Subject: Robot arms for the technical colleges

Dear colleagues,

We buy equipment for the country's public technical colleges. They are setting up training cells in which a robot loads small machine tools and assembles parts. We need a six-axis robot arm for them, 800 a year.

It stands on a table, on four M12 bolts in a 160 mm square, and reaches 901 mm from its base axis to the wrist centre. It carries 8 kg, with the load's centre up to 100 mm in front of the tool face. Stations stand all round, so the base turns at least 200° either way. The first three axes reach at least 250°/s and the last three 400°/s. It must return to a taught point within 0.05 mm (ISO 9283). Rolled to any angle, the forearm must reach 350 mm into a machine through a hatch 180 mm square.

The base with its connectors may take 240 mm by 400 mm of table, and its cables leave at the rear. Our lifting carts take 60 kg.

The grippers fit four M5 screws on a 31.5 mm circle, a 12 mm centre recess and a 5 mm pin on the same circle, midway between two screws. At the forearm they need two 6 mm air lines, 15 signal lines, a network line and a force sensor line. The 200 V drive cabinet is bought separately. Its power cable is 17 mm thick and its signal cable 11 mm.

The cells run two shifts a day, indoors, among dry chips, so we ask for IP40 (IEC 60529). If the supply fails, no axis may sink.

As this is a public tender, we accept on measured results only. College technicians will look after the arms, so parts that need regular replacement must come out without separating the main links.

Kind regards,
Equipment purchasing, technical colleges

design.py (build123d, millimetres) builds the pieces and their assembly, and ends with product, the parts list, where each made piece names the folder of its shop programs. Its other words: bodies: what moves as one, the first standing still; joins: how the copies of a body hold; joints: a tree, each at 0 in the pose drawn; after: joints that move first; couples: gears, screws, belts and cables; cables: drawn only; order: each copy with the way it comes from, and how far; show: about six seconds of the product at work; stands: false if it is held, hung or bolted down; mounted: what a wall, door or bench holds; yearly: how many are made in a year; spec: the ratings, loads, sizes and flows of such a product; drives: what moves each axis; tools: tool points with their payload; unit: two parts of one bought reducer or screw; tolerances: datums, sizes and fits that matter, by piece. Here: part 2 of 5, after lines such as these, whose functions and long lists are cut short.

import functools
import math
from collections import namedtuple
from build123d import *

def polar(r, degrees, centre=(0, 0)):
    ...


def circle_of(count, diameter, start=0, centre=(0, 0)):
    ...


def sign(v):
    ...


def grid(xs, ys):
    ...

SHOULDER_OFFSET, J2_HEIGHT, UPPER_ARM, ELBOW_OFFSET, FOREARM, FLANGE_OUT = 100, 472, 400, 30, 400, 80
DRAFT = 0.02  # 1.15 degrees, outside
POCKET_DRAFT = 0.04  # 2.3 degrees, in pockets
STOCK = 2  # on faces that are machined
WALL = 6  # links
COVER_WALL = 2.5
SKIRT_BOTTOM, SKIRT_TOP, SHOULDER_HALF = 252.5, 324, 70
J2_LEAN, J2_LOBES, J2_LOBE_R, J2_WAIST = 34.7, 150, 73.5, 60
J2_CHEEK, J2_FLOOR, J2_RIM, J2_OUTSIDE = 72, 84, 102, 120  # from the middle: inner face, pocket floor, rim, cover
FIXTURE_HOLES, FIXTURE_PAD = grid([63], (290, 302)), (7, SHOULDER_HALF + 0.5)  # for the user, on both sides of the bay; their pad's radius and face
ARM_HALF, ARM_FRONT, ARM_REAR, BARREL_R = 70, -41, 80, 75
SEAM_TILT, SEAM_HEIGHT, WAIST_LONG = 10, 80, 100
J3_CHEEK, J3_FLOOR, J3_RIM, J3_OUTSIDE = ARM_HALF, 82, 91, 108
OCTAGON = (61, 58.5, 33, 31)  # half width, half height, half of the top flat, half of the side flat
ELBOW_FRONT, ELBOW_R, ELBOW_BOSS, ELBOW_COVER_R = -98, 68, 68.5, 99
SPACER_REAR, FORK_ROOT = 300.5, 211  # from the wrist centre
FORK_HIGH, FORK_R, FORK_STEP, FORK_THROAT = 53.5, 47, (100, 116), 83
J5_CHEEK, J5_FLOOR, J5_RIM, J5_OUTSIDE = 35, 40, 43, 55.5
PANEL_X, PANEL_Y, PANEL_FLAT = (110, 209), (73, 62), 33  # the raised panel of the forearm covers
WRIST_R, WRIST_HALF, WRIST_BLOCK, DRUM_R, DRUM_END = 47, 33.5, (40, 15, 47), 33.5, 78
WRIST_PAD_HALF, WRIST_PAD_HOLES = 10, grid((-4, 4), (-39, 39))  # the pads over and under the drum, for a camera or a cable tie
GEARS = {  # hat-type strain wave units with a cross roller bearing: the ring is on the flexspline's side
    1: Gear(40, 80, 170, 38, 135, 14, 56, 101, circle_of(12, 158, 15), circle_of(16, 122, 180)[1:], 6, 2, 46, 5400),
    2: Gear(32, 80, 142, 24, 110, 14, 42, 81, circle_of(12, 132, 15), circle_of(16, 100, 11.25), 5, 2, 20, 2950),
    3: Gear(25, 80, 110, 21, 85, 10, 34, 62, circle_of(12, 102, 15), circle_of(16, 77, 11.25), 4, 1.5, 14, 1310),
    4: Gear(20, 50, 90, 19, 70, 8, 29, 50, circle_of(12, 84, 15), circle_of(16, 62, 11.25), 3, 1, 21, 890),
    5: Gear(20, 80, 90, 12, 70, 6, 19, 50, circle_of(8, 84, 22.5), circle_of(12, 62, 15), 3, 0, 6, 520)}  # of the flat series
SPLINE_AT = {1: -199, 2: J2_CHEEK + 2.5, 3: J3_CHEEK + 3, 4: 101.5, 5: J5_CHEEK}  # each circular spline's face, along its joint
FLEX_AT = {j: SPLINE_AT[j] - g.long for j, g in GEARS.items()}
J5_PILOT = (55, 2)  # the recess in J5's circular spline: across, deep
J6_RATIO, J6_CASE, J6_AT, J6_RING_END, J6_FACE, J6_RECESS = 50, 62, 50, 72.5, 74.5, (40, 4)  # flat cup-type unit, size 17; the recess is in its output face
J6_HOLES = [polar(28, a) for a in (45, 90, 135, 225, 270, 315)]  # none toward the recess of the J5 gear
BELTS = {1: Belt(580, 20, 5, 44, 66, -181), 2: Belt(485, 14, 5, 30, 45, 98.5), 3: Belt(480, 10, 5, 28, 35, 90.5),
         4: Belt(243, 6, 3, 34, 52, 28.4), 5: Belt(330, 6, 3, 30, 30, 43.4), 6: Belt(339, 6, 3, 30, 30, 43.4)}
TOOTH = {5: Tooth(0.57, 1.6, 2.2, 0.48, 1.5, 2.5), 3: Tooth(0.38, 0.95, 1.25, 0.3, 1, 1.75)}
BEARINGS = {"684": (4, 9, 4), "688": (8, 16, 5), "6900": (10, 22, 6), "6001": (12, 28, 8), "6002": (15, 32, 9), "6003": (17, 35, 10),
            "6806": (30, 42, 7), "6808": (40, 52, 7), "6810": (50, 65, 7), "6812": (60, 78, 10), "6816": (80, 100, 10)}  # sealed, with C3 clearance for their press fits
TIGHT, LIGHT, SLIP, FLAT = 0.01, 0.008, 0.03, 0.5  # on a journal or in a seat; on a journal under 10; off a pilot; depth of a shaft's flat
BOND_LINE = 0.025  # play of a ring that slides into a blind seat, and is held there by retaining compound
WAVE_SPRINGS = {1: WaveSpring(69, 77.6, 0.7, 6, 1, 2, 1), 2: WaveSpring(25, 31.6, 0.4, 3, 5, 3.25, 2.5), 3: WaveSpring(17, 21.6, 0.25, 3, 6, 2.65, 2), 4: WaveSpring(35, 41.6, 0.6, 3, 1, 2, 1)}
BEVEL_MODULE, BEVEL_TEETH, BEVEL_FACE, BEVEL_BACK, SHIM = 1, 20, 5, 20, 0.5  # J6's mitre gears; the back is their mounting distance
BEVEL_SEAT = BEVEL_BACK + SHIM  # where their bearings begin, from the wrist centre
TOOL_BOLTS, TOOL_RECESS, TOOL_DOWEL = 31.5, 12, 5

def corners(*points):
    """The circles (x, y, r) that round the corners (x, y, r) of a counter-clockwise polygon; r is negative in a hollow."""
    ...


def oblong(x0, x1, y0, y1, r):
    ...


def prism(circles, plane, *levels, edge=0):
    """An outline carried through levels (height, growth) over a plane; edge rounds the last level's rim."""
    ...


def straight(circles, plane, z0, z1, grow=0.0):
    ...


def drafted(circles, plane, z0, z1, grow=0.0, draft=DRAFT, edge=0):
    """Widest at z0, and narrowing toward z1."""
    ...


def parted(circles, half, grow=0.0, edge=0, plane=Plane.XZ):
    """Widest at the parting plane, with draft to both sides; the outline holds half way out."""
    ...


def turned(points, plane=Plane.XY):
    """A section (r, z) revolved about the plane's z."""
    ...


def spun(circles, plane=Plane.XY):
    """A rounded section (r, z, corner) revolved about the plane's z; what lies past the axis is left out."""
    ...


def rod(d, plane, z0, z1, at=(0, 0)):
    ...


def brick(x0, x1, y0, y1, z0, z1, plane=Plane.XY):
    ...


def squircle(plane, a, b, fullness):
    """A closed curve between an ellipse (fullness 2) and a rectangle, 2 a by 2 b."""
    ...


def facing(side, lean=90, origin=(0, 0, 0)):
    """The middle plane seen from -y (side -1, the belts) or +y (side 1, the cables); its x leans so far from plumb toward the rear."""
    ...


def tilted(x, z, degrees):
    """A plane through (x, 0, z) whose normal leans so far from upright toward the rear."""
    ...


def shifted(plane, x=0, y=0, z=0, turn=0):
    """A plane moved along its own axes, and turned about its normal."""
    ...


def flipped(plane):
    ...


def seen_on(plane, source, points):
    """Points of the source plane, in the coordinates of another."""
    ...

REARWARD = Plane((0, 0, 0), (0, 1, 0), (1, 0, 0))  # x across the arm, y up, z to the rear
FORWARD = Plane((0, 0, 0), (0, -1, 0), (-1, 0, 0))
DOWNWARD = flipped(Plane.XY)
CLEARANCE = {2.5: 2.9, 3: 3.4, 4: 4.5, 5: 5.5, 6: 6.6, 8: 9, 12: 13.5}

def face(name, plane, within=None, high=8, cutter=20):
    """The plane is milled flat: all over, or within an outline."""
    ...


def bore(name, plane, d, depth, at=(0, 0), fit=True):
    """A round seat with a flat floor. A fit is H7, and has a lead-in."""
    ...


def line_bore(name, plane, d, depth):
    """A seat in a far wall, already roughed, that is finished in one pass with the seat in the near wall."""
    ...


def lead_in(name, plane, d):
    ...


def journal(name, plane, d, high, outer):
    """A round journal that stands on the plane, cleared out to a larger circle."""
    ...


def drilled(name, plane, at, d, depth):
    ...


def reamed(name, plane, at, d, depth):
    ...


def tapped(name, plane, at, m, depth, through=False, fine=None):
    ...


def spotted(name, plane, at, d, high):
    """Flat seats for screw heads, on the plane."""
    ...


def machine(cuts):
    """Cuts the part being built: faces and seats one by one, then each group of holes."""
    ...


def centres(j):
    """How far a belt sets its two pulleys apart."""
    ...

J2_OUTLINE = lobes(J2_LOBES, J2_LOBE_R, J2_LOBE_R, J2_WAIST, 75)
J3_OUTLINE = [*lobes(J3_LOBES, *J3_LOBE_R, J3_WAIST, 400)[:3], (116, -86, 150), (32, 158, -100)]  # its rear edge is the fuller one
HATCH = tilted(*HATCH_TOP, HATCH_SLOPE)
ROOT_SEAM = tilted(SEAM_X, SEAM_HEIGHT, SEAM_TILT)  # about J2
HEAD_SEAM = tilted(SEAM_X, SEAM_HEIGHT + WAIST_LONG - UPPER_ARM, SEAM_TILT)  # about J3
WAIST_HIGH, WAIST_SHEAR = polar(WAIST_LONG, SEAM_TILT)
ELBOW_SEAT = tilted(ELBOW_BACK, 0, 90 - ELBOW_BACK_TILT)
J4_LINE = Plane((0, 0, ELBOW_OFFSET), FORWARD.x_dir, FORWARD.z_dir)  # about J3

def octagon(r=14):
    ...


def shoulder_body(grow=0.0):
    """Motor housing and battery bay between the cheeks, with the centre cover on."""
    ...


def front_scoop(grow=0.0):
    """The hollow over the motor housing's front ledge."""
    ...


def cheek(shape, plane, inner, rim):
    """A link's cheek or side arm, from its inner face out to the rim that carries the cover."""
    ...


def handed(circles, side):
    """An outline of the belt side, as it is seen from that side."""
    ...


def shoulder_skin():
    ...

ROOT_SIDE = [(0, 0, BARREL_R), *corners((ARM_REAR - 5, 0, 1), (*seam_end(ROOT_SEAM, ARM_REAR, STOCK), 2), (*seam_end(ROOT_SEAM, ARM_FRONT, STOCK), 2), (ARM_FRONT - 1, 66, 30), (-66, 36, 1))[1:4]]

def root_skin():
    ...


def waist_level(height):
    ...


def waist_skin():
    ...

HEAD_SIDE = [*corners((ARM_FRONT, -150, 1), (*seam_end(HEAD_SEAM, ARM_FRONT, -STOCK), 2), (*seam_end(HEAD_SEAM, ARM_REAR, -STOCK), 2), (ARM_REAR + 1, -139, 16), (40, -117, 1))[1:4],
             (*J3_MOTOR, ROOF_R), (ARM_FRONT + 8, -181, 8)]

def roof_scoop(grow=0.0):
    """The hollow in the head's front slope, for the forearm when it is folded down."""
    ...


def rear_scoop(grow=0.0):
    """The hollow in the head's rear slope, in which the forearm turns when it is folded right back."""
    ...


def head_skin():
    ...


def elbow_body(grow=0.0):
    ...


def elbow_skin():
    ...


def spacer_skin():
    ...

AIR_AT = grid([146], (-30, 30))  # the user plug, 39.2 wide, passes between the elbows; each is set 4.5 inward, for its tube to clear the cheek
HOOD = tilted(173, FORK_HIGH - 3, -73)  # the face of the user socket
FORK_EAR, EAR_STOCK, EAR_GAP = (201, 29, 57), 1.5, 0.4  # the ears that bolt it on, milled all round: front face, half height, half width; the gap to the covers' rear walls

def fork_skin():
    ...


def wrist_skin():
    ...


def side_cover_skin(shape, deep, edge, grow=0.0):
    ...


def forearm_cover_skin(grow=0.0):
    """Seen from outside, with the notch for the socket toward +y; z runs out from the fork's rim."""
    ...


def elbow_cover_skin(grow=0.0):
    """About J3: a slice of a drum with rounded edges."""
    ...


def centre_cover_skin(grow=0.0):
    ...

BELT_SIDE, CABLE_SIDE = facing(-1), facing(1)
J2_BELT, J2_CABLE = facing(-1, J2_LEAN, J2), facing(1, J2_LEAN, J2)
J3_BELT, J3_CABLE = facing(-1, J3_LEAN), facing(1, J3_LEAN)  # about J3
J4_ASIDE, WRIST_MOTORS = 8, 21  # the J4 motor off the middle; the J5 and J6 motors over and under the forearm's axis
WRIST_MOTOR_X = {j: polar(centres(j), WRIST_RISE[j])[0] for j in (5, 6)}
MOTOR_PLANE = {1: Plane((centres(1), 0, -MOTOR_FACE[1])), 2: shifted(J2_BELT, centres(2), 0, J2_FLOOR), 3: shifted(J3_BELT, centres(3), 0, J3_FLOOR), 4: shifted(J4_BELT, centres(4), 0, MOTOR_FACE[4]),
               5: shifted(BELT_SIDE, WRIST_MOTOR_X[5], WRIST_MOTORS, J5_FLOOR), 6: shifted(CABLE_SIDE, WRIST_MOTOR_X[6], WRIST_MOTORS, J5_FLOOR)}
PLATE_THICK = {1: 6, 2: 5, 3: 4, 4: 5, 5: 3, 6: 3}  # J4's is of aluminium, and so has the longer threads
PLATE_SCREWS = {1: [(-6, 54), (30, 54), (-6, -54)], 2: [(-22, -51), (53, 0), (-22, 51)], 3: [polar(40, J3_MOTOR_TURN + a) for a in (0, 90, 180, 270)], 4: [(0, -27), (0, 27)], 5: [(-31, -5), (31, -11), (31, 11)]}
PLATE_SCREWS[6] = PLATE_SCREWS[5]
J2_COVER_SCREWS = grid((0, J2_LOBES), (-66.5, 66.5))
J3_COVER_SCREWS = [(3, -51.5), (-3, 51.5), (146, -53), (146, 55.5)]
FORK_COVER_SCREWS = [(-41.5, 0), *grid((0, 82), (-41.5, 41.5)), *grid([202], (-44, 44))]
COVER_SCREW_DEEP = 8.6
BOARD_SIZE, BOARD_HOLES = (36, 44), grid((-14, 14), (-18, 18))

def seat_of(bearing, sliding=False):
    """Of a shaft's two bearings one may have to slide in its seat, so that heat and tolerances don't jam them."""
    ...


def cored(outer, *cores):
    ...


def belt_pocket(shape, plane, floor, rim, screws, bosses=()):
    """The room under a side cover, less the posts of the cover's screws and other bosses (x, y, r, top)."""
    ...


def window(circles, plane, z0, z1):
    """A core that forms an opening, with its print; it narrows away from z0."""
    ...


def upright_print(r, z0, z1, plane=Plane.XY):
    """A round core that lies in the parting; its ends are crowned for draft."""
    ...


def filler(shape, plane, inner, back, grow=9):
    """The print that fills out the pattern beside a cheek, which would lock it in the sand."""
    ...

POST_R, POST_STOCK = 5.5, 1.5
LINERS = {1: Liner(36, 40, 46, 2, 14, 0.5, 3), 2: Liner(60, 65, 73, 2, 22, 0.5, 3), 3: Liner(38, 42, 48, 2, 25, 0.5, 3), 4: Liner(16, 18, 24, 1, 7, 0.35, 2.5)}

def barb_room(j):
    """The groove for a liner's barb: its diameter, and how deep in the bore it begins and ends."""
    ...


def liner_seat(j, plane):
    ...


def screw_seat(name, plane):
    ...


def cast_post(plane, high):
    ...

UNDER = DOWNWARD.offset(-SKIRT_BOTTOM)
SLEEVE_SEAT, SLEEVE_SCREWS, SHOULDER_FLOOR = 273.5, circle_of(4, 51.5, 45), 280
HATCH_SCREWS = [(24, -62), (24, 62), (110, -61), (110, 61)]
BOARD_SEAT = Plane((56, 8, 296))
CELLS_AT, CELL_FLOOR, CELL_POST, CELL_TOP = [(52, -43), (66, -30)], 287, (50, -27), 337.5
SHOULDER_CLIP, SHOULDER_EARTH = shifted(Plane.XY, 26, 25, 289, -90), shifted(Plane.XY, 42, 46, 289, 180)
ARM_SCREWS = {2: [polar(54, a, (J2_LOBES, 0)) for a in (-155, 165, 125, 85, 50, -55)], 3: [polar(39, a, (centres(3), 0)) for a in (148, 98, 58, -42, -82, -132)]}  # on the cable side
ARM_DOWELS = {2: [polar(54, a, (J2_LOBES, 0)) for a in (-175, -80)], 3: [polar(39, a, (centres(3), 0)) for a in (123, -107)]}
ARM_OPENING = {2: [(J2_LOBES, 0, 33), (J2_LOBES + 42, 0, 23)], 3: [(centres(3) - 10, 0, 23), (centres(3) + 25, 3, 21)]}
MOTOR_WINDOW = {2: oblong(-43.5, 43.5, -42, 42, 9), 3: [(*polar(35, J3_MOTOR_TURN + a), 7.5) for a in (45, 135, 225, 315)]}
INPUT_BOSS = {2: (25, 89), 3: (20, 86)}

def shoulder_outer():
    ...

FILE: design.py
@functools.cache
def shoulder_cores():
    hatch = Plane(HATCH.origin, HATCH.x_dir, (0, -1, 0))
    prints = [upright_print(19, SKIRT_BOTTOM - 35, SHOULDER_FLOOR + 4), window(MOTOR_WINDOW[2], shifted(J2_BELT, centres(2), 0, 0), 50, J2_RIM + 20),
              window(ARM_OPENING[2], J2_CABLE, 45, J2_RIM + 5), parted(oblong(12, 130, -14, 40, 5), 53, edge=4, plane=hatch)]
    with BuildPart() as core:
        add(shoulder_body(-WALL) & brick(-200, 200, -90, 90, -8, -300, HATCH))
        add(front_scoop(WALL), mode=Mode.SUBTRACT)
        add(spun(corners((-9, 266, 1), (70, 266, 4), (70, 276, 3), (85, 278, 4), (85, 312, 6), (-9, 312, 1))) & brick(-99, 99, -SHOULDER_HALF + WALL + 1, SHOULDER_HALF - WALL - 1, 200, 400))
        add(turned([(0, 260), (48, 260), (45, SHOULDER_FLOOR), (0, SHOULDER_FLOOR)]), mode=Mode.SUBTRACT)  # over the J1 bearing
        add(rod(138, J2_CABLE, 55, 80, (J2_LOBES, 0)), mode=Mode.SUBTRACT)  # under the side arm
        for x, y in seen_on(Plane.XY, BOARD_SEAT, BOARD_HOLES):
            add(turned([(0, 260), (7, 260), (4.5, BOARD_SEAT.origin.Z + 1.5), (0, BOARD_SEAT.origin.Z + 1.5)], Plane((x, y, 0))), mode=Mode.SUBTRACT)
        add([cast_post(plane, 27) for plane in (SHOULDER_CLIP, SHOULDER_EARTH)], mode=Mode.SUBTRACT)
        add(straight([(*CELLS_AT[0], 11.5), (*CELLS_AT[1], 11.5), (*CELL_POST, 7)], Plane.XY, 260, CELL_FLOOR + 14), mode=Mode.SUBTRACT)
        add(turned([(0, 290), (6.5, 290), (4.5, CELL_TOP + 1.5), (0, CELL_TOP + 1.5)], Plane((*CELL_POST, 0))), mode=Mode.SUBTRACT)
        add([straight(oblong(56, 70, *sorted((s * 58, s * 72)), 3), Plane.XY, 270, 309) for s in (-1, 1)], mode=Mode.SUBTRACT)  # behind the fixture holes
        for x, y in HATCH_SCREWS:
            add(rod(13, HATCH, -14, 0, (x, y)), mode=Mode.SUBTRACT)
        add(prints)
    beside = filler(J2_OUTLINE, J2_BELT, J2_CHEEK, 50)
    return [(core.part, prints), (beside - shoulder_skin() - prints[3], [beside])]


SHOULDER_CUTS = [
    face("side arm seat", J2_CABLE.offset(J2_CHEEK), [(J2_LOBES, 0, J2_LOBE_R + 1.5)], 4),
    tapped("side arm screws", J2_CABLE.offset(J2_CHEEK), ARM_SCREWS[2], 6, 11.5), reamed("side arm dowels", J2_CABLE.offset(J2_CHEEK), ARM_DOWELS[2], 6, 7),
    bore("gear pilot", J2_CABLE.offset(-J2_CHEEK), GEARS[2].spline_d, SPLINE_AT[2] - J2_CHEEK), bore("bearing seat", J2_CABLE.offset(-SPLINE_AT[2]), BEARINGS["6003"][1] + BOND_LINE, 11),
    face("cover rim", J2_BELT.offset(J2_RIM)), face("motor seat", MOTOR_PLANE[2], [(33, -33, 15), (53, 0, 12), (33, 33, 15), (-22, 49, 13), (-37, 31, 12), (-37, -31, 12), (-22, -49, 13)], 4),
    spotted("gear screw seats", J2_BELT.offset(J2_FLOOR + 0.5), GEARS[2].spline_holes, 11, 4), drilled("gear screws", J2_BELT.offset(J2_FLOOR + 0.5), GEARS[2].spline_holes, CLEARANCE[5], 12),
    drilled("input shaft", J2_BELT.offset(INPUT_BOSS[2][1]), [(0, 0)], 25, 5),
    tapped("motor plate screws", MOTOR_PLANE[2], PLATE_SCREWS[2], 5, 11.2), tapped("cover screws", J2_BELT.offset(J2_RIM), J2_COVER_SCREWS, 4, COVER_SCREW_DEEP),
    *[cut for s in (-1, 1) for plane, at in [(facing(s).offset(FIXTURE_PAD[1]), [(x, -s * z) for x, z in FIXTURE_HOLES])] for cut in (face("fixture pad", plane, [(x, y, FIXTURE_PAD[0] + 1) for x, y in at], 4, 8), tapped("fixture holes", plane, at, 5, 8))],
    face("underside", UNDER), bore("gear pilot", UNDER, GEARS[1].outside, -FLEX_AT[1] - SKIRT_BOTTOM), bore("bearing seat", DOWNWARD.offset(FLEX_AT[1]), seat_of("6812", sliding=True), 13),
    bore("sleeve seat", DOWNWARD.offset(FLEX_AT[1] - 13), 62, SLEEVE_SEAT + FLEX_AT[1] - 13), bore("cable way", DOWNWARD.offset(-SLEEVE_SEAT), 42, 8, fit=False),
    tapped("gear screws", DOWNWARD.offset(FLEX_AT[1]), GEARS[1].ring_holes, 6, 13.5), tapped("sleeve screws", DOWNWARD.offset(-SLEEVE_SEAT), SLEEVE_SCREWS, 3, 6.5, True),
    spotted("board posts", BOARD_SEAT, BOARD_HOLES, 11, 3), tapped("board screws", BOARD_SEAT, BOARD_HOLES, 3, 7), *screw_seat("clip", SHOULDER_CLIP), *screw_seat("earth", SHOULDER_EARTH),
    spotted("cell pockets", Plane.XY.offset(CELL_FLOOR), CELLS_AT, 15, 16), spotted("strap post", Plane.XY.offset(CELL_TOP), [CELL_POST], 11, 3), tapped("strap screw", Plane.XY.offset(CELL_TOP), [CELL_POST], 3, 7),
    face("centre cover seat", HATCH, oblong(-26, 165, -J2_CHEEK + 1, 88, 10), 14), tapped("centre cover screws", HATCH, HATCH_SCREWS, 4, COVER_SCREW_DEEP)]


def make_shoulder():
    with BuildPart() as shoulder:
        add(cored(shoulder_outer(), shoulder_cores()[0]))
        machine(SHOULDER_CUTS)
    return shoulder.part


# ---------------------------------------------------------------- side arms: they carry the bearing opposite each gear, and the cable loop
SideArm = namedtuple("SideArm", "shape inner rim bearing m cover_screws clip")
SIDE_ARMS = {2: SideArm(J2_OUTLINE, J2_CHEEK, J2_RIM, "6816", 6, J2_COVER_SCREWS, shifted(Plane.XY, 132, -37, 86, 189)),
             3: SideArm(handed(J3_OUTLINE, 1), J3_CHEEK, J3_RIM, "6810", 5, [(x, -y) for x, y in J3_COVER_SCREWS], shifted(Plane.XY, 112, -32, 82, 188))}
ARM_FLOOR = 7


def side_arm_casting(j):
    arm = SIDE_ARMS[j]
    _, outside, wide = BEARINGS[arm.bearing]
    floor = arm.inner + ARM_FLOOR
    bosses = [(0, 0, outside / 2 + 6, arm.inner + wide + 3.5), (arm.clip.origin.X, arm.clip.origin.Y, POST_R, arm.clip.origin.Z + POST_STOCK), *[(*at, 5, floor + 3) for at in ARM_DOWELS[j]]]
    with BuildPart() as casting:
        add(cheek(arm.shape, Plane.XY, arm.inner - STOCK, arm.rim))
        add(belt_pocket(arm.shape, Plane.XY, floor, arm.rim, arm.cover_screws, bosses), mode=Mode.SUBTRACT)
        for opening in (ARM_OPENING[j], [(0, 0, outside / 2 - 4)]):
            add(drafted(opening, Plane.XY, arm.inner - STOCK - 1, arm.rim, draft=-POCKET_DRAFT), mode=Mode.SUBTRACT)
    return casting.part


def side_arm_cuts(j):
    arm = SIDE_ARMS[j]
    inner, seat = DOWNWARD.offset(-arm.inner), Plane.XY.offset(arm.inner + ARM_FLOOR - 1)
    return [face("inner face", inner), bore("bearing seat", inner, seat_of(arm.bearing, sliding=True), BEARINGS[arm.bearing][2] + 1.5), reamed("dowels", inner, seen_on(inner, Plane.XY, ARM_DOWELS[j]), arm.m, 6),
            face("cover rim", Plane.XY.offset(arm.rim)), spotted("screw seats", seat, ARM_SCREWS[j], 2 * arm.m, 3), drilled("screws", seat, ARM_SCREWS[j], CLEARANCE[arm.m], ARM_FLOOR),
            *screw_seat("clip", arm.clip), tapped("cover screws", Plane.XY.offset(arm.rim), arm.cover_screws, 4, COVER_SCREW_DEEP)]


def make_shoulder_side_arm():
    with BuildPart() as arm:
        add(side_arm_casting(2))
        machine(side_arm_cuts(2))
    return arm.part


def make_upper_side_arm():
    with BuildPart() as arm:
        add(side_arm_casting(3))
        machine(side_arm_cuts(3))
    return arm.part


# ---------------------------------------------------------------- upper arm: root (about J2), waist (on the root's seam) and head (about J3)
WAIST_SCREWS = [(u, s * v) for u, v in ((-52, 50), (-41, 61.5), (50, 50), (39, 61.5)) for s in (-1, 1)]
WAIST_DOWELS, HEAD_DOWELS = grid([0], (-60, 60)), grid((-46, 46), [-40])
WAIST_NOTCH, WAIST_LID = 11, 12  # thick under the lower and the upper screws
HEAD_SCREWS = [polar(36, a, (9, 0)) for a in (25, -20, -65, -115, -160, 155)]
WAIST_TOP = waist_level(WAIST_HIGH)
ROOT_PAD, STOP_BOSS = shifted(REARWARD, 0, 58, ARM_REAR - 2.5), (66, 58)  # the pad ends J2's way back
ROOT_CLIP, ROOT_EARTH = shifted(CABLE_SIDE, 14, -19, -6, -90), shifted(CABLE_SIDE, 14, 17, -6, -30)  # reached through the trunnion
BARREL_HOLE = tapped("hole in the barrel", shifted(tilted(0, 0, 180 + SEAM_TILT), 0, -20, BARREL_R + 0.3), [(0, 0)], 5, 7)


def seam_print(seam, x0, x1, y0, y1, z0, z1):
    """A core through a seam's flange, from y0 to y1 across the arm."""
    levels = [(-y, -DRAFT * 1.2 * abs(y)) for y in (y1, 0, y0)]
    return prism(oblong(x0, x1, z0, z1, 4), Plane(seam.origin, seam.x_dir, (0, -1, 0)), *levels)


def root_outer():
    return root_skin() - drafted([(0, 0, GEARS[2].outside / 2 - STOCK)], BELT_SIDE, ARM_HALF + 2, FLEX_AT[2] + STOCK, draft=POCKET_DRAFT, edge=3)


@functools.cache
def root_cores():
    prints = [seam_print(ROOT_SEAM, -30, 30, -14, 46, -26, 30), window([(0, 0, LINERS[2].outside / 2 - 1.2)], CABLE_SIDE, 50, J2_CHEEK + 40)]
    with BuildPart() as core:
        add(parted(ROOT_SIDE, ARM_HALF - WALL - 1, -WALL, edge=0.5) & brick(-200, 200, -FLEX_AT[2] + 11, 99, -16, -200, ROOT_SEAM))
        add(turned([(0, FLEX_AT[2] - 17.5), (21, FLEX_AT[2] - 17.5), (25, FLEX_AT[2] - 8), (57, FLEX_AT[2] - 8), (60, FLEX_AT[2] - 18), (74, FLEX_AT[2] - 18), (74, 40), (0, 40)], BELT_SIDE), mode=Mode.SUBTRACT)
        add([cast_post(plane, 20) for plane in (ROOT_CLIP, ROOT_EARTH)], mode=Mode.SUBTRACT)
        add(prints)
    return [(core.part, prints)]


ROOT_CUTS = [
    face("trunnion end", CABLE_SIDE.offset(J2_CHEEK + 11)), journal("trunnion", CABLE_SIDE.offset(J2_CHEEK + 1), BEARINGS["6816"][0] + TIGHT, 10, 122),
    *liner_seat(2, CABLE_SIDE.offset(J2_CHEEK + 11)), *screw_seat("clip", ROOT_CLIP), *screw_seat("earth", ROOT_EARTH),
    bore("gear recess", BELT_SIDE.offset(ARM_HALF), GEARS[2].outside, ARM_HALF - FLEX_AT[2]), bore("bearing seat", BELT_SIDE.offset(FLEX_AT[2]), seat_of("6002", sliding=True), 10 + WAVE_SPRINGS[2].fitted),
    tapped("gear screws", BELT_SIDE.offset(FLEX_AT[2]), seen_on(BELT_SIDE, facing(-1, J2_LEAN), GEARS[2].ring_holes), 5, 12.2),
    spotted("stop boss", BELT_SIDE.offset(ARM_HALF + 0.3), [STOP_BOSS], 18, 3), tapped("range stop", BELT_SIDE.offset(ARM_HALF + 0.3), [STOP_BOSS], 10, 12),
    face("seam", ROOT_SEAM), tapped("waist screws", ROOT_SEAM, WAIST_SCREWS, 6, 10.5), reamed("dowels", ROOT_SEAM, WAIST_DOWELS, 6, 7),
    face("pad seat", ROOT_PAD, oblong(-12, 12, -9, 9, 4), 5, 8)]


def make_upper_arm_root():
    with BuildPart() as root:
        add(cored(root_outer(), *root_cores()))
        machine([*ROOT_CUTS, BARREL_HOLE])
    return root.part


WAIST_ROOM = [(-3, 50, 52, 1.8), (11, 50, 52, 1.8), (25, 49, 50, 1.9), (39, 48.5, 49, 2.15), (53, 49.5, 50, 2.3), (67, 52.5, 55, 2.8), (81, 53.5, 60, 3.6), (95, 53.5, 62, 4)]


def waist_outer():
    return waist_skin()


@functools.cache
def waist_cores():
    prints = [seam_print(WAIST_TOP, -10, 28, -10, 54, -WAIST_LID - 8, 30), upright_print(48.5, -30, 4, Plane((-2, 0, 0)))]
    with BuildPart() as core:
        add(Solid.make_loft([squircle(waist_level(h), a, b, n) for h, a, b, n in WAIST_ROOM]) & brick(-99, 99, -99, 99, 3, WAIST_HIGH - WAIST_LID - 1.5))
        add(prints)
    return [(core.part, prints)]


WAIST_CUTS = [
    face("lower seam", DOWNWARD), drilled("root screws", DOWNWARD, WAIST_SCREWS, CLEARANCE[6], WAIST_NOTCH + 3), reamed("dowels", DOWNWARD, WAIST_DOWELS, 6, 7),
    spotted("head screw seats", flipped(WAIST_TOP).offset(WAIST_LID), [(x, -y) for x, y in HEAD_SCREWS], 11, 4),
    face("upper seam", WAIST_TOP), drilled("head screws", WAIST_TOP, HEAD_SCREWS, CLEARANCE[6], WAIST_LID + 2), reamed("dowels", WAIST_TOP, HEAD_DOWELS, 6, 7),
    *[face("screw notch", facing(sign(v)).offset(abs(v) - 5.5), [(x, -sign(v) * y, r) for x, y, r in oblong(*sorted((u - sign(u) * 11, sign(u) * 75)), WAIST_NOTCH, 42, 6)][::-sign(v)], 30, 12) for u, v in WAIST_SCREWS]]


def make_upper_arm_waist():
    with BuildPart() as waist:
        add(cored(waist_outer(), *waist_cores()))
        machine(WAIST_CUTS)
    return waist.part


HEAD_UNDER, HEAD_FLOOR = flipped(HEAD_SEAM), 15
STOP_PIN, STOP_PIN_DEEP = shifted(CABLE_SIDE, *polar(68.5, 89), -J3_CHEEK - 1.5), 13  # between the two ends of the elbow's stop


@functools.cache
def head_outer():
    with BuildPart() as outer:
        add(head_skin())
        add(belt_pocket(J3_OUTLINE, J3_BELT, J3_FLOOR + STOCK, J3_RIM, J3_COVER_SCREWS, [(0, 0, *INPUT_BOSS[3]), (*seen_on(J3_BELT, STOP_PIN, [(0, 0)])[0], 9, 89)]), mode=Mode.SUBTRACT)
    return outer.part


@functools.cache
def head_cores():
    prints = [seam_print(HEAD_SEAM, -10, 28, -10, 54, -30, HEAD_FLOOR + 8), window(MOTOR_WINDOW[3], shifted(J3_BELT, centres(3), 0, 0), 50, J3_RIM + 20), window(ARM_OPENING[3], J3_CABLE, 40, J3_RIM + 10)]
    with BuildPart() as core:
        add(straight(HEAD_SIDE, Plane.XZ, -ARM_HALF + 17, ARM_HALF - WALL, -WALL + 0.5) & brick(-200, 200, -99, 99, HEAD_FLOOR, 200, HEAD_SEAM))
        add(roof_scoop(WALL - 0.5), mode=Mode.SUBTRACT)
        add(rear_scoop(WALL - 0.5), mode=Mode.SUBTRACT)
        add(prints)
    beside = filler(J3_OUTLINE, J3_BELT, J3_CHEEK + 0.5, 62, 18) & brick(-300, 300, -99, 99, 1, 400, HEAD_SEAM)
    return [(core.part, prints), (beside - head_skin(), [beside])]


HEAD_CUTS = [
    face("side arm seat", CABLE_SIDE.offset(J3_CHEEK), oblong(-56, 96, 95, 228, 12), 4),
    tapped("side arm screws", J3_CABLE.offset(J3_CHEEK), ARM_SCREWS[3], 5, 17, True), reamed("side arm dowels", J3_CABLE.offset(J3_CHEEK), ARM_DOWELS[3], 5, 7),
    bore("gear pilot", J3_CABLE.offset(-J3_CHEEK - 0.5), GEARS[3].spline_d, SPLINE_AT[3] - J3_CHEEK - 0.5), bore("bearing seat", J3_CABLE.offset(-SPLINE_AT[3]), BEARINGS["6001"][1] + BOND_LINE, 9),
    spotted("stop seat", STOP_PIN, [(0, 0)], 17, 3), reamed("stop pin", STOP_PIN, [(0, 0)], 10, STOP_PIN_DEEP),
    face("cover rim", J3_BELT.offset(J3_RIM)), face("motor seat", MOTOR_PLANE[3], [(0, 0, 48.5)], 4),
    spotted("gear screw seats", J3_BELT.offset(J3_FLOOR), GEARS[3].spline_holes, 9, 4), drilled("gear screws", J3_BELT.offset(J3_FLOOR), GEARS[3].spline_holes, CLEARANCE[4], 11),
    drilled("input shaft", J3_BELT.offset(INPUT_BOSS[3][1]), [(0, 0)], 20, 5),
    tapped("motor plate screws", MOTOR_PLANE[3], PLATE_SCREWS[3], 4, 8.5), tapped("cover screws", J3_BELT.offset(J3_RIM), J3_COVER_SCREWS, 4, COVER_SCREW_DEEP),
    face("seam", HEAD_UNDER), tapped("waist screws", HEAD_UNDER, [(x, -y) for x, y in HEAD_SCREWS], 6, HEAD_FLOOR, True), reamed("dowels", HEAD_UNDER, [(x, -y) for x, y in HEAD_DOWELS], 6, 7)]


def make_upper_arm_head():
    with BuildPart() as head:
        add(cored(head_outer(), head_cores()[0]))
        machine(HEAD_CUTS)
    return head.part


# ---------------------------------------------------------------- elbow (about J3)
ELBOW_TOP = Plane.XY.offset(ELBOW_OFFSET + OCTAGON[1] - 1.5)
ELBOW_SCREWS = [(-69, -39), (-69, 39), (46, -46), (46, 46)]
LAMP_AT, LAMP_THREAD, LID_AT, LID_SCREWS = (16, 21), 8.5, (-30, 0), grid((-18, 18), (-18, 18))
STOP_SEAT, STOP_SCREWS, STOP_SPAN = BELT_SIDE.offset(OCTAGON[0] - 1.5), [polar(67.5, a) for a in (127, 139, 196)], (121, 202)
STOP_DOWELS = [polar(67.5, a) for a in (153, 182)]  # they share the blow, so both are round and their holes are held closely
J4_POSTS = flipped(MOTOR_PLANE[4].offset(PLATE_THICK[4]))
J3_WALL, J4_WALL, ELBOW_LIP = 9, 10, 7
BRACKET_SCREWS, ELBOW_EARTH = grid([-74], (-20, -4)), shifted(ELBOW_SEAT, -74, 14)  # on the lip under the cover
TOP_SCREWS = grid([26], (-20, -4))  # they shut two holes for the user

def elbow_outer():
    return elbow_skin() - drafted([(0, 0, GEARS[3].outside / 2 - STOCK)], BELT_SIDE, ELBOW_BOSS + 1, FLEX_AT[3] + STOCK, draft=POCKET_DRAFT, edge=3)


@functools.cache
def elbow_cores():
    seat = Plane(ELBOW_SEAT.origin, ELBOW_SEAT.x_dir, (0, -1, 0))
    prints = [upright_print(GEARS[4].outside / 2 - 3, FLEX_AT[4] + STOCK + 1, 130, J4_LINE), window([(0, 0, LINERS[3].outside / 2 - 1.3)], CABLE_SIDE, 45, J3_CHEEK + 35),
              prism(oblong(-64, 53, -16, 35, 4), seat, (-41, -0.5), (0, 0.4), (FLEX_AT[3] - J3_WALL + 0.5, -0.3)), prism(oblong(2, 38, -14, 33, 4), seat, (-45.5, -0.5), (-20, 0.1)),
              parted(oblong(LID_AT[0] - 13, LID_AT[0] + 13, 70, 115, 3), 13, edge=2)]
    with BuildPart() as core:
        add(elbow_body(-WALL) & brick(-FLEX_AT[4] + J4_WALL, 200, -99, 99, -99, 99) & brick(-200, 200, -99, 99, -ELBOW_LIP, -200, ELBOW_SEAT))
        add(turned([(0, FLEX_AT[3] - 13), (15, FLEX_AT[3] - 13), (17, FLEX_AT[3] - J3_WALL), (61, FLEX_AT[3] - J3_WALL), (61, 48), (75, 49), (75, 70), (0, 70)], BELT_SIDE), mode=Mode.SUBTRACT)
        for (x, y), far in zip(PLATE_SCREWS[4], (-1, 1)):
            add(straight([(x, y, 6.5), (x, y + 24 * far, 8)], MOTOR_PLANE[4], PLATE_THICK[4] - STOCK, PLATE_THICK[4] + 14), mode=Mode.SUBTRACT)  # posts for the J4 motor
        for x, y in ELBOW_SCREWS:
            add(straight([(x, y, 6), (x * 1.2, y * 1.3, 10.5)], ELBOW_SEAT, -14, 0), mode=Mode.SUBTRACT)
        add(rod(16, ELBOW_TOP, -LAMP_THREAD, 0, LAMP_AT), mode=Mode.SUBTRACT)
        add(rod(32, J4_LINE, FLEX_AT[4] - J4_WALL - 3, FLEX_AT[4] + 8))
        add(prints)
    return [(core.part, prints)]


ELBOW_CUTS = [
    face("trunnion end", CABLE_SIDE.offset(J3_CHEEK + 8)), journal("trunnion", CABLE_SIDE.offset(J3_CHEEK + 1), BEARINGS["6810"][0] + TIGHT, 7, 92), *liner_seat(3, CABLE_SIDE.offset(J3_CHEEK + 8)),
    bore("gear recess", BELT_SIDE.offset(ELBOW_BOSS), GEARS[3].outside, ELBOW_BOSS - FLEX_AT[3]), bore("bearing seat", BELT_SIDE.offset(FLEX_AT[3]), seat_of("6900", sliding=True), 7 + WAVE_SPRINGS[3].fitted),
    face("stop seat", STOP_SEAT, [(*polar(68, STOP_SPAN[0] - 3), 8.3), (0, 0, 76.2), (*polar(68, STOP_SPAN[1] + 3), 8.3), (0, 0, -59.6)], 4, 16),
    tapped("gear screws", BELT_SIDE.offset(FLEX_AT[3]), seen_on(BELT_SIDE, J3_BELT, GEARS[3].ring_holes), 4, J3_WALL, True), tapped("stop screws", STOP_SEAT, STOP_SCREWS, 4, 7), reamed("stop dowels", STOP_SEAT, STOP_DOWELS, 6, 7),
    face("front", J4_LINE.offset(-ELBOW_FRONT)), bore("gear recess", J4_LINE.offset(-ELBOW_FRONT), GEARS[4].outside, -ELBOW_FRONT - FLEX_AT[4]), bore("bearing seat", J4_LINE.offset(FLEX_AT[4]), seat_of("6806"), 8),
    bore("shaft clearance", J4_LINE.offset(FLEX_AT[4] - 8), 38, 4, fit=False), tapped("gear screws", J4_LINE.offset(FLEX_AT[4]), GEARS[4].ring_holes, 3, J4_WALL, True),
    face("motor posts", J4_POSTS, oblong(-12, 12, -35.5, 35.5, 10), 4), tapped("motor plate screws", J4_POSTS, PLATE_SCREWS[4], 4, 8),
    face("lid seat", ELBOW_TOP, oblong(LID_AT[0] - 25, LID_AT[0] + 25, -25, 25, 4), 3, 8), tapped("lid screws", shifted(ELBOW_TOP, *LID_AT, 0), LID_SCREWS, 3, WALL - 1, True),
    spotted("lamp seat", ELBOW_TOP, [LAMP_AT], 21, 3), tapped("lamp", ELBOW_TOP, [LAMP_AT], 8, LAMP_THREAD, True),
    spotted("top screw seats", ELBOW_TOP, TOP_SCREWS, 11, 3), tapped("top screws", ELBOW_TOP, TOP_SCREWS, 4, WALL - 1, True),
    face("cover seat", ELBOW_SEAT), tapped("cover screws", ELBOW_SEAT, ELBOW_SCREWS, 4, COVER_SCREW_DEEP),
    tapped("bracket screws", ELBOW_SEAT, BRACKET_SCREWS, 4, ELBOW_LIP, True), tapped("earth screw", ELBOW_EARTH, [(0, 0)], 4, ELBOW_LIP, True)]


def make_elbow():
    with BuildPart() as elbow:
        add(cored(elbow_outer(), *elbow_cores()))
        machine(ELBOW_CUTS)
    return elbow.part


# ---------------------------------------------------------------- forearm spacer, fork and wrist housing (about the wrist centre)
J4_OUT = FORWARD.offset(-FOREARM)  # J4's plane, as the forearm sees it
SPACER_WALL, SPACER_BOSS = 7, 116  # under the gear's screws; the sleeve's seat, along J4
FORK_SCREWS, FORK_DOWELS = grid((-50.5, 50.5), (-19, 19)), grid((-50.5, 50.5), [0])
J4_SLEEVE_SCREWS = circle_of(4, 30, 45)
SPACER_LID, SPACER_OPENING, SPACER_LID_SCREWS = shifted(BELT_SIDE, 255, 0, OCTAGON[0] - 1.5), oblong(-25, 25, -17, 17, 6), grid((-23, 23), (-22.5, 22.5))  # the way to the J4 clamp's screw


def spacer_outer():
    return spacer_skin()


@functools.cache
def spacer_cores():
    wall = FOREARM - SPLINE_AT[4] - SPACER_WALL - 1.5
    prints = [upright_print(8, FORK_ROOT + 50, SPACER_REAR + 25, REARWARD), parted(oblong(FORK_ROOT - 35, FORK_ROOT + 20, -44, 44, 3), 42, edge=2),
              prism(SPACER_OPENING, SPACER_LID, (-5.5, 1.5), (-2.5, 0), (26, -0.7))]  # bevelled inside, for the harness
    with BuildPart() as core:
        add(straight(octagon(), REARWARD, FORK_ROOT + 8, wall, -WALL))
        add(prism([(245, OCTAGON[1] + 85, 90 + WALL)], Plane.XZ, (-60, 1.2), (0, 0), (60, 1.2)), mode=Mode.SUBTRACT)
        for s in (-1, 1):
            add(straight(oblong(*sorted((s * 44, s * 70)), -27, 27, 6), REARWARD, FORK_ROOT, FORK_ROOT + 17), mode=Mode.SUBTRACT)
        add(turned([(0, SPACER_BOSS + STOCK), (23, SPACER_BOSS + STOCK), (26, SPLINE_AT[4]), (0, SPLINE_AT[4])], J4_OUT), mode=Mode.SUBTRACT)
        add(prints)
    return [(core.part, prints)]


SPACER_CUTS = [
    face("rear face", REARWARD.offset(SPACER_REAR)), bore("gear pilot", REARWARD.offset(SPACER_REAR), GEARS[4].spline_d, SPACER_REAR - FOREARM + SPLINE_AT[4]),
    bore("bearing seat", flipped(J4_OUT.offset(SPLINE_AT[4])), seat_of("6806", sliding=True), 9), bore("sleeve seat", flipped(J4_OUT.offset(SPLINE_AT[4] + 9)), 20, 8.5),
    drilled("gear screws", flipped(J4_OUT.offset(SPLINE_AT[4])), GEARS[4].spline_holes, CLEARANCE[3], SPACER_WALL + 3), tapped("sleeve screws", flipped(J4_OUT.offset(SPLINE_AT[4] + 9)), J4_SLEEVE_SCREWS, 3, 7.5, True),
    face("front face", FORWARD.offset(-FORK_ROOT)), face("sleeve boss", J4_OUT.offset(SPACER_BOSS), [(0, 0, 25)], 4),
    spotted("gear screw seats", J4_OUT.offset(SPLINE_AT[4] + SPACER_WALL), GEARS[4].spline_holes, 7, 4),
    tapped("fork screws", FORWARD.offset(-FORK_ROOT), FORK_SCREWS, 5, 11.5), reamed("dowels", FORWARD.offset(-FORK_ROOT), FORK_DOWELS, 5, 7),
    face("lid seat", SPACER_LID, oblong(-30, 30, -28, 28, 4), 3, 8), tapped("lid screws", SPACER_LID, SPACER_LID_SCREWS, 3, WALL - 1, True)]


def make_forearm_spacer():
    with BuildPart() as spacer:
        add(cored(spacer_outer(), *spacer_cores()))
        machine(SPACER_CUTS)
    return spacer.part


HOLDER_SEAT, GEAR_SEAT_END = J5_FLOOR - 2, -GEARS[5].spline_d / 2 - 2  # under the flange of J5's bearing holder; how far down the gear's seat is milled in one clamping
FORK_BOARD = shifted(BELT_SIDE, 177, -2, J5_RIM)
FORK_CABLE_WAY = oblong(160, 190, 25, 39, 6.5)  # on each side, as that side sees it
FORK_CLIP, FORK_EARTH = shifted(REARWARD, -35.5, 0, FORK_ROOT, 90), shifted(CABLE_SIDE, 177, -2, J5_RIM, 90)
AIR_SEAT, AIR_THREAD = Plane.XY.offset(FORK_HIGH - 1.5), 8
HOOD_SEAT, HOOD_SCREWS = Plane.XY.offset(FORK_HIGH + 5), grid([188], (-21, 21))  # sunk in the hood's flanks; as the hood is cast on, they only shut two holes for a cable tie
HOOD_SOCKET = shifted(HOOD, 11.5, 0, 0)
D_SUB = {15: (39.2, 33.3, 27.5), 9: (30.8, 25, 19.2)}  # by ways, DIN 41652 shells A and E: flange, between its holes, body behind it
D_SUB_BODY, D_SUB_PLAY = (10.7, 7), 0.45  # across, deep


def d_sub_screws(ways, at=(0, 0)):
    return [(at[0], at[1] + s * D_SUB[ways][1] / 2) for s in (-1, 1)]


def d_sub_body(ways, at=(0, 0), play=D_SUB_PLAY, r=2):
    (x, y), a, b = at, D_SUB_BODY[0] / 2 + play, D_SUB[ways][2] / 2 + play
    return oblong(x - a, x + a, y - b, y + b, r)


def fork_outer():
    return fork_skin()


@functools.cache
def fork_cores():
    x0, x1, high = WRIST_MOTOR_X[5] - 22.5, WRIST_MOTOR_X[6] + 22.5, WRIST_MOTORS + 21.5
    prints = [parted(oblong(x0, x1, -70, 70, 3), high, edge=2, plane=Plane.XY), parted(oblong(190, FORK_ROOT + 30, -29, 29, 3), 44, edge=2.5, plane=Plane.XY)]
    with BuildPart() as core:
        add(straight(corners((FORK_THROAT + WALL, -FORK_R + WALL, 5), (FORK_STEP[0], -FORK_R + WALL, 15), (FORK_STEP[1] + 2, -FORK_HIGH + WALL, 15), (FORK_ROOT - 12, -FORK_HIGH + WALL, 4),
                             (FORK_ROOT - 12, FORK_HIGH - WALL, 4), (FORK_STEP[1] + 2, FORK_HIGH - WALL, 15), (FORK_STEP[0], FORK_R - WALL, 15), (FORK_THROAT + WALL, FORK_R - WALL, 5)), Plane.XZ, -33, 33))
        add(straight(corners((176, 40, 2), (198, 40, 2), (198, 56, 3), (179, 63, 3)), Plane.XZ, -12, 12))
        add([rod(18, AIR_SEAT, -AIR_THREAD, 0, at) for at in AIR_AT], mode=Mode.SUBTRACT)
        add(prints)
    return [(core.part, prints)]


def fork_side_cuts(side, j):
    plane, (front, high, wide) = facing(side), FORK_EAR
    return [face("cover rim", plane.offset(J5_RIM), corners((-62, -68, 10), (228, -68, 10), (228, -high, 10), (front, -high, 1), (front, high, 1), (228, high, 10), (228, 68, 10), (-62, 68, 10)), 17),
            face("ear", plane.offset(wide), oblong(front - 6, 222, -high - 12, high + 12, 10), 3),
            face("motor seat", MOTOR_PLANE[j], corners((-39.5, -22, 6), (39.5, -22, 6), (39.5, 22, 6), (-18, 22, 6), (-39.5, 2, 6)), 4, 12), face("cable way", plane.offset(31), FORK_CABLE_WAY, 13, 12),
            tapped("motor plate screws", MOTOR_PLANE[j], PLATE_SCREWS[j], 3, 7, True), tapped("cover screws", plane.offset(J5_RIM), FORK_COVER_SCREWS, 4, 10, True)]


FORK_CUTS = [
    *[face("inner faces", plane, oblong(-62, FORK_THROAT, -J5_CHEEK, J5_CHEEK, 10), deep) for plane, deep in ((Plane.XY.offset(GEAR_SEAT_END), FORK_R + 1.5 - GEAR_SEAT_END), (DOWNWARD.offset(-GEAR_SEAT_END - 2), FORK_R + 3.5 + GEAR_SEAT_END))],
    spotted("air fitting seats", AIR_SEAT, AIR_AT, 18, 3), tapped("air fittings", AIR_SEAT, AIR_AT, 12, AIR_THREAD, True, fine=1),
    spotted("hood screw seats", HOOD_SEAT, HOOD_SCREWS, 7, 10), tapped("hood screws", HOOD_SEAT, HOOD_SCREWS, 3, 6),
    *fork_side_cuts(1, 6), bore("support bearing seat", CABLE_SIDE.offset(J5_RIM), BEARINGS["6808"][1] - 0.5, 10.5, fit=False), lead_in("support bearing seat", CABLE_SIDE.offset(J5_RIM), seat_of("6808", sliding=True)),
    tapped("earth screw", FORK_EARTH, [(0, 0)], 4, 10, True),
    *fork_side_cuts(-1, 5), bore("holder recess", BELT_SIDE.offset(J5_RIM), GEARS[5].spline_d + 1, J5_RIM - HOLDER_SEAT, fit=False), bore("gear pilot", BELT_SIDE.offset(HOLDER_SEAT), J5_PILOT[0], 5.5),
    line_bore("support bearing seat", BELT_SIDE.offset(-J5_CHEEK), seat_of("6808", sliding=True), J5_RIM - J5_CHEEK + 1),
    drilled("gear screws", BELT_SIDE.offset(HOLDER_SEAT), GEARS[5].spline_holes, CLEARANCE[3], 4), tapped("board posts", FORK_BOARD, BOARD_HOLES, 3, 10, True),
    face("root face", REARWARD.offset(FORK_ROOT)), drilled("spacer screws", REARWARD.offset(FORK_ROOT), FORK_SCREWS, CLEARANCE[5], 12), reamed("dowels", REARWARD.offset(FORK_ROOT), FORK_DOWELS, 5, 6), tapped("clip screw", FORK_CLIP, [(0, 0)], 4, 8),
    face("socket face", HOOD_SOCKET, oblong(-7.8, 19, -34, 34, 5), 3, 10), face("socket pocket", HOOD_SOCKET.offset(-6), d_sub_body(15, r=4.1), 6.5, 8), tapped("socket screws", HOOD_SOCKET, d_sub_screws(15), 3, 6)]


def make_fork():
    with BuildPart() as fork:
        add(cored(fork_outer(), *fork_cores()))
        machine(FORK_CUTS)
    return fork.part


TRUNNION_PILOT, TRUNNION_SCREWS, CARTRIDGE, CARTRIDGE_FLANGE = 27, circle_of(6, 33, 30), 28, (44, 2)
CARTRIDGE_SEAT, CARTRIDGE_SCREWS = J6_AT - 3, [polar(18, a) for a in (90, 180, 270)]  # its flange lies 1 under the circular spline; no screw goes toward the recess of the J5 gear
CARTRIDGE_END = CARTRIDGE_SEAT + CARTRIDGE_FLANGE[1]
GREASE, GREASE_SCREWS = shifted(DOWNWARD, -26, 0, WRIST_BLOCK[2] - 1), grid((-7, 7), (-7, 7))


def wrist_outer():
    return wrist_skin() - drafted([(0, 0, GEARS[5].outside / 2 - STOCK)], BELT_SIDE, WRIST_HALF + STOCK + 1, FLEX_AT[5] + STOCK, draft=POCKET_DRAFT, edge=3)


@functools.cache
def wrist_cores():
    prints = [upright_print(J6_CASE / 2 - 3, J6_AT + STOCK + 1, DRUM_END + 25, FORWARD), window([(0, 0, 11)], CABLE_SIDE, 0, WRIST_HALF + 25)]
    with BuildPart() as core:
        add(rod(23, FORWARD, 8, J6_AT + 6))
        add(spun(corners((-9, -4, 1), (37, -4, 5), (37, 22, 5), (-9, 22, 1)), CABLE_SIDE) & brick(-9, 50, -50, 50, -50, 50))  # grease room
        add(prints)
    return [(core.part, prints)]


WRIST_CUTS = [
    face("trunnion face", CABLE_SIDE.offset(WRIST_HALF)), bore("trunnion pilot", CABLE_SIDE.offset(WRIST_HALF), TRUNNION_PILOT, WRIST_HALF - 7), tapped("trunnion screws", CABLE_SIDE.offset(WRIST_HALF), TRUNNION_SCREWS, 2.5, 6.5),
    face("gear side", BELT_SIDE.offset(WRIST_HALF)), bore("gear recess", BELT_SIDE.offset(WRIST_HALF), GEARS[5].outside, WRIST_HALF - FLEX_AT[5]), bore("bearing seat", BELT_SIDE.offset(FLEX_AT[5]), seat_of("684", sliding=True), 5),
    tapped("gear screws", BELT_SIDE.offset(FLEX_AT[5]), GEARS[5].ring_holes, 3, 8.8),
    face("drum end", FORWARD.offset(DRUM_END)), bore("gear recess", FORWARD.offset(DRUM_END), J6_CASE, DRUM_END - J6_AT), bore("cartridge flange", FORWARD.offset(J6_AT), CARTRIDGE_FLANGE[0] + 0.5, J6_AT - CARTRIDGE_SEAT, fit=False),
    bore("cartridge seat", FORWARD.offset(CARTRIDGE_SEAT), CARTRIDGE, CARTRIDGE_SEAT - 7.5), spotted("room for the mitre gear", FORWARD.offset(5.5), [(0, 0)], 19, 2),
    tapped("gear screws", FORWARD.offset(J6_AT), J6_HOLES, 3, 6.1), tapped("cartridge screws", FORWARD.offset(CARTRIDGE_SEAT), CARTRIDGE_SCREWS, 3, 6.8), tapped("pad holes", FORWARD.offset(WRIST_BLOCK[0] + 0.1), WRIST_PAD_HOLES, 3, 5),
    face("grease cover seat", GREASE, oblong(-19, 19, -20, 20, 4), 4, 8), spotted("O-ring seat", GREASE.offset(-0.8), [(0, 0)], 9, 1), drilled("grease way", GREASE, [(0, 0)], 5, 35), tapped("grease cover screws", GREASE, GREASE_SCREWS, 3, 5.2)]


def make_wrist_housing():
    with BuildPart() as wrist:
        add(cored(wrist_outer(), *wrist_cores()))
        machine(WRIST_CUTS)
    return wrist.part


# ================================================================ covers: injection moulded, their screws sunk in notches
def notch(at, way, grow=0.0):
    """The pocket of a screw, open toward the cover's edge."""
    return drafted([(*at, 4.5), (*polar(22, way, at), 5.5)], Plane.XY, COVER_WALL - (COVER_WALL + 2) * (grow > 0), 50, grow, -0.03)


def shell_halves(skin, seat, screws):
    """A cover's outside, and the room inside it, with its seat at z = 0; screws: (place, the way its notch opens)."""
    with BuildPart() as outside:
        add(seat.to_local_coords(skin(0)))
        add([notch(at, way) for at, way in screws], mode=Mode.SUBTRACT)
    with BuildPart() as room:
        add(seat.to_local_coords(skin(-COVER_WALL)))
        add([notch(at, way, 2) for at, way in screws], mode=Mode.SUBTRACT)
    return outside.part, room.part


def across(points):
    return [(p, math.copysign(90, p[1]) if p[1] else 180) for p in points]


COVERS = {
    "shoulder": (functools.partial(side_cover_skin, J2_OUTLINE, J2_OUTSIDE - J2_RIM, 14), Plane.XY, across(J2_COVER_SCREWS)),
    "belt": (functools.partial(side_cover_skin, J3_OUTLINE, J3_OUTSIDE - J3_RIM, 11), Plane.XY, across(J3_COVER_SCREWS)),
    "cable": (functools.partial(side_cover_skin, SIDE_ARMS[3].shape, J3_OUTSIDE - J3_RIM, 11), Plane.XY, across(SIDE_ARMS[3].cover_screws)),
    "forearm": (forearm_cover_skin, Plane.XY, across(FORK_COVER_SCREWS)),
    "elbow": (elbow_cover_skin, ELBOW_SEAT, across(ELBOW_SCREWS)),
    "centre": (centre_cover_skin, HATCH, across(HATCH_SCREWS))}
SOCKET_WALL, SOCKET_SCREWS, SOCKET_GASKET = Plane((PANEL_X[0] + 0.6, 22.5, 19.5), (0, 1, 0), (-1, 0, 0)), grid((-12.5, 12.5), [0]), 1
SOCKET_CUTS = [drilled("user socket", SOCKET_WALL, [(0, 0)], 9.5, 4), drilled("socket screws", SOCKET_WALL, SOCKET_SCREWS, CLEARANCE[2.5], 4)]


def cover(kind):
    outside, room = shell_halves(*COVERS[kind])
    with BuildPart() as shell:
        add(outside)
        add(room, mode=Mode.SUBTRACT)
        with Locations(*[(*at, COVER_WALL) for at, _ in COVERS[kind][2]]):
            Hole(CLEARANCE[4] / 2, COVER_WALL + 1)
    return shell.part


def make_shoulder_cover():
    return cover("shoulder")


def make_upper_arm_belt_cover():
    return cover("belt")


def make_upper_arm_cable_cover():
    return cover("cable")


def make_elbow_cover():
    return cover("elbow")


def make_centre_cover():
    return cover("centre")


def make_forearm_cover():
    with BuildPart() as shell:
        add(cover("forearm"))
        machine(SOCKET_CUTS)
    return shell.part


# ================================================================ turned pieces
# Steps are (diameter, the z at which it ends), from the start upward; a bore of 0 is solid. Grooves are (diameter at the floor, from, to), outside and in the bore.
Round = namedtuple("Round", "start outer inner cuts grooves inner_grooves", defaults=((), (), (), ()))
EDGE = 0.4


def step_points(start, steps, sign):
    """The corners (r, z) of a stepped shaft (sign 1) or bore (sign -1), each edge that stands out chamfered."""
    points, sizes = [], [d for d, _ in steps]
    for k, (d, end) in enumerate(steps):
        begin, r = steps[k - 1][1] if k else start, d / 2
        for z, way, next_to in ((begin, 1, k - 1), (end, -1, k + 1)):
            drop = sign * (d - sizes[next_to]) / 2 if 0 <= next_to < len(steps) else EDGE
            c = (drop if drop < 1.5 * EDGE else EDGE) if d else 0
            points += [(r - sign * c, z), (r, z + way * c)][::way] if c > 0 else [(r, z)]
    return [p for k, p in enumerate(points) if not k or math.dist(p, points[k - 1]) > 1e-6]


def lathe_piece(shape):
    end = shape.outer[-1][1]
    with BuildPart() as piece:
        with BuildSketch(Plane.XZ):
            Polygon(*step_points(shape.start, shape.outer, 1), *step_points(shape.start, shape.inner or [(0, end)], -1)[::-1], align=None)
            for near, far, z0, z1 in [*[(d / 2, d, *span) for d, *span in shape.grooves], *[(0, d / 2, *span) for d, *span in shape.inner_grooves]]:
                Polygon((near, z0), (far, z0), (far, z1), (near, z1), align=None, mode=Mode.SUBTRACT)
        revolve(axis=Axis.Z)
        machine(shape.cuts)
    return piece.part


def radial(r, degrees=0, z=0):
    """A plane that touches a round piece at radius r; its x runs along the piece's axis."""
    return Plane((*polar(r, degrees), z), (0, 0, 1), (*polar(1, degrees), 0))


def shaft_flat(d, z0, z1):
    return face("flat", radial(d / 2 - FLAT), oblong(z0, z1, -d / 2 - 4, d / 2 + 4, 2), 2, 4)


KEYS = {2: (6, 16, 3.5), 3: (5, 12, 3)}  # DIN 6885: square, long, depth in the shaft
CIRCLIPS = {2: (19, 1.2, 2.6, 4), 3: (13.4, 1, 2.1, 3.5), 5: (5.7, 0.7, 1.3, 2.7)}  # DIN 471: the groove's diameter; the ring's thickness, its width and that of its lugs


def cam_span(j):
    """From where to where the wave generator's cam lies in its gear."""
    gear = GEARS[j]
    return round(gear.long - 1.5 - 0.15 * gear.cup, 1), gear.long - 1.5


def hub_start(j):
    """Where the hub of a wave generator on a solid shaft begins in its gear. It lies between the shaft's collar and a circlip, as its thrust goes either way."""
    return cam_span(j)[1] - KEYS[j][1] - 4 if j in KEYS else 2


def circlip_groove(j):
    d, thick, _, _ = CIRCLIPS[j]
    return d, FLEX_AT[j] + hub_start(j) - thick - 0.1, FLEX_AT[j] + hub_start(j)


def key_plane(j):
    return radial(GEARS[j].bore / 2 - KEYS[j][2], 0, SPLINE_AT[j] - 3.5 - KEYS[j][1] / 2)


def key_outline(j):
    wide, long, _ = KEYS[j]
    return [(s * (long - wide) / 2, 0, wide / 2) for s in (-1, 1)]


def pulley_long(j):
    belt = BELTS[j]
    return belt.wide + 2 * TOOTH[belt.pitch].flange + 0.4


INPUT_BEARINGS = {2: ("6002", "6003"), 3: ("6900", "6001")}  # inboard and outboard
PULLEY_BORE = {2: 16, 3: 11, 5: 8, 6: 8}


def input_shaft(j):
    (inner, _, wide), (outer, _, long) = (BEARINGS[b] for b in INPUT_BEARINGS[j])
    flex, spline, seat, end = FLEX_AT[j] - 1, SPLINE_AT[j], PULLEY_BORE[j], BELTS[j].at + pulley_long(j)
    steps = [(inner + TIGHT, flex), (GEARS[j].bore - SLIP / 2, FLEX_AT[j] + hub_start(j) - 0.5), (GEARS[j].bore + TIGHT, spline - 1.5), (outer + 5, spline + 1), (outer + TIGHT, spline + 1 + long), (seat - SLIP / 2, end)]
    return Round(flex - wide, steps, (), [face("keyway", key_plane(j), key_outline(j), 5, KEYS[j][0] - 1), shaft_flat(seat, BELTS[j].at, end + 3)], [circlip_groove(j)])


WRIST_END = BELTS[5].at + pulley_long(5)
BEVEL_TOE = 7  # where the shafts of the bevel gears begin, from the wrist centre
J1_PULLEY_SCREWS, J4_PULLEY_SCREWS, J4_PULLEY_M, J4_SHAFT_END = circle_of(6, 53), circle_of(4, 26, 45), 2.5, 48.5  # at J4 the screws' heads stay outside the pulley's bore, away from the sleeve
FLANGE_SCREWS, FLANGE_DOWEL, FLANGE_HEAD = circle_of(6, 20, 15), polar(TOOL_BOLTS / 2, 225), 49.5  # the screws come from inside the gear's cup; the head lies within the gear's ring screws
FLANGE_PIN = (3, 8, 4.5)  # the spigot centres the flange, and this diamond pin clocks it: across, long, how deep it is pressed into the flange
RING_THREAD, RING_SEAT, RING_FACE = (46, 0.75), J6_RING_END + 3.5, FLANGE_OUT - 0.2  # the ring is screwed down on the flange's shoulder, 0.5 over the gear's ring screws, and comes off to reach them
RING_RELIEF = (RING_THREAD[0] - 1.2, RING_SEAT, RING_SEAT + 1.2)
RING_HOLES = circle_of(2, 54, 135)  # for a pin spanner
J6_HUB, J6_CLAMP = (J6_AT + 1.5, J6_AT + 7), (3.2, 9, 0.8)  # its wave generator: from, to; the ISO 7093 washer that clamps it against the shaft's collar
FLANGE_SEAT = J6_FACE - J6_RECESS[1]
FLANGE_BACK = DOWNWARD.offset(-FLANGE_SEAT)
TOOL_FACE, TRUNNION_END, SLEEVE_LONG = Plane.XY.offset(FLANGE_OUT), J5_RIM, {1: 122, 4: 95}


def bevel_journals(collar):
    """A bevel shaft up to its collar: the gear's seat, and the seats of two bearings with a relief between them."""
    wide = BEARINGS["688"][2]
    return [(8 - SLIP / 2, BEVEL_SEAT), (8 + LIGHT, BEVEL_SEAT + wide), (7.9, collar - wide), (8 + LIGHT, collar)]


def barb_groove(j, end, way):
    """In a sleeve's bore, for the barb of a liner that goes in at this end (way 1: the upper one)."""
    d, *span = barb_room(j)
    return d, *sorted(end - way * deep for deep in span)


ROUNDS = {
    "J2 input shaft": input_shaft(2), "J3 input shaft": input_shaft(3),
    "J5 input shaft": Round(FLEX_AT[5] - 4.5, [(4 + LIGHT / 2, FLEX_AT[5] - 0.5), (6 + TIGHT, J5_CHEEK - 1.5), (10, J5_CHEEK), (8 + LIGHT, J5_FLOOR + 1), (8 - SLIP / 2, WRIST_END)], (),
                            [shaft_flat(6, FLEX_AT[5] - 3, J5_CHEEK - 1.5), shaft_flat(8, BELTS[5].at, WRIST_END + 3)], [circlip_groove(5)]),
    "J5 bearing holder": Round(J5_CHEEK - J5_PILOT[1] + 0.2, [(J5_PILOT[0] - SLIP / 2, HOLDER_SEAT), (GEARS[5].spline_d, J5_FLOOR), (22, J5_FLOOR + 1.5)], [(GEARS[5].cup + 1.5, J5_CHEEK), (seat_of("688"), J5_FLOOR), (14, J5_FLOOR + 1.5)],
                               [drilled("screws", Plane.XY.offset(J5_FLOOR), GEARS[5].spline_holes, CLEARANCE[3], 2.5)]),
    "J6 input shaft": Round(BEVEL_TOE, [*bevel_journals(TRUNNION_END - 1.5), (10, BELTS[6].at), (8 - SLIP / 2, WRIST_END)], (),
                            [shaft_flat(8, BEVEL_BACK - 7.5, BEVEL_BACK - 1.5), shaft_flat(8, BELTS[6].at + 0.5, WRIST_END + 3)]),
    "J6 gear shaft": Round(BEVEL_TOE, [*bevel_journals(CARTRIDGE_END), (10, J6_HUB[0]), (6 - TIGHT, J6_HUB[1] - 0.3)], (),
                           [shaft_flat(8, BEVEL_BACK - 7.5, BEVEL_BACK - 1.5), shaft_flat(6, J6_HUB[0], J6_HUB[1] + 4), tapped("clamp screw", Plane.XY.offset(J6_HUB[1] - 0.3), [(0, 0)], 3, 6)]),
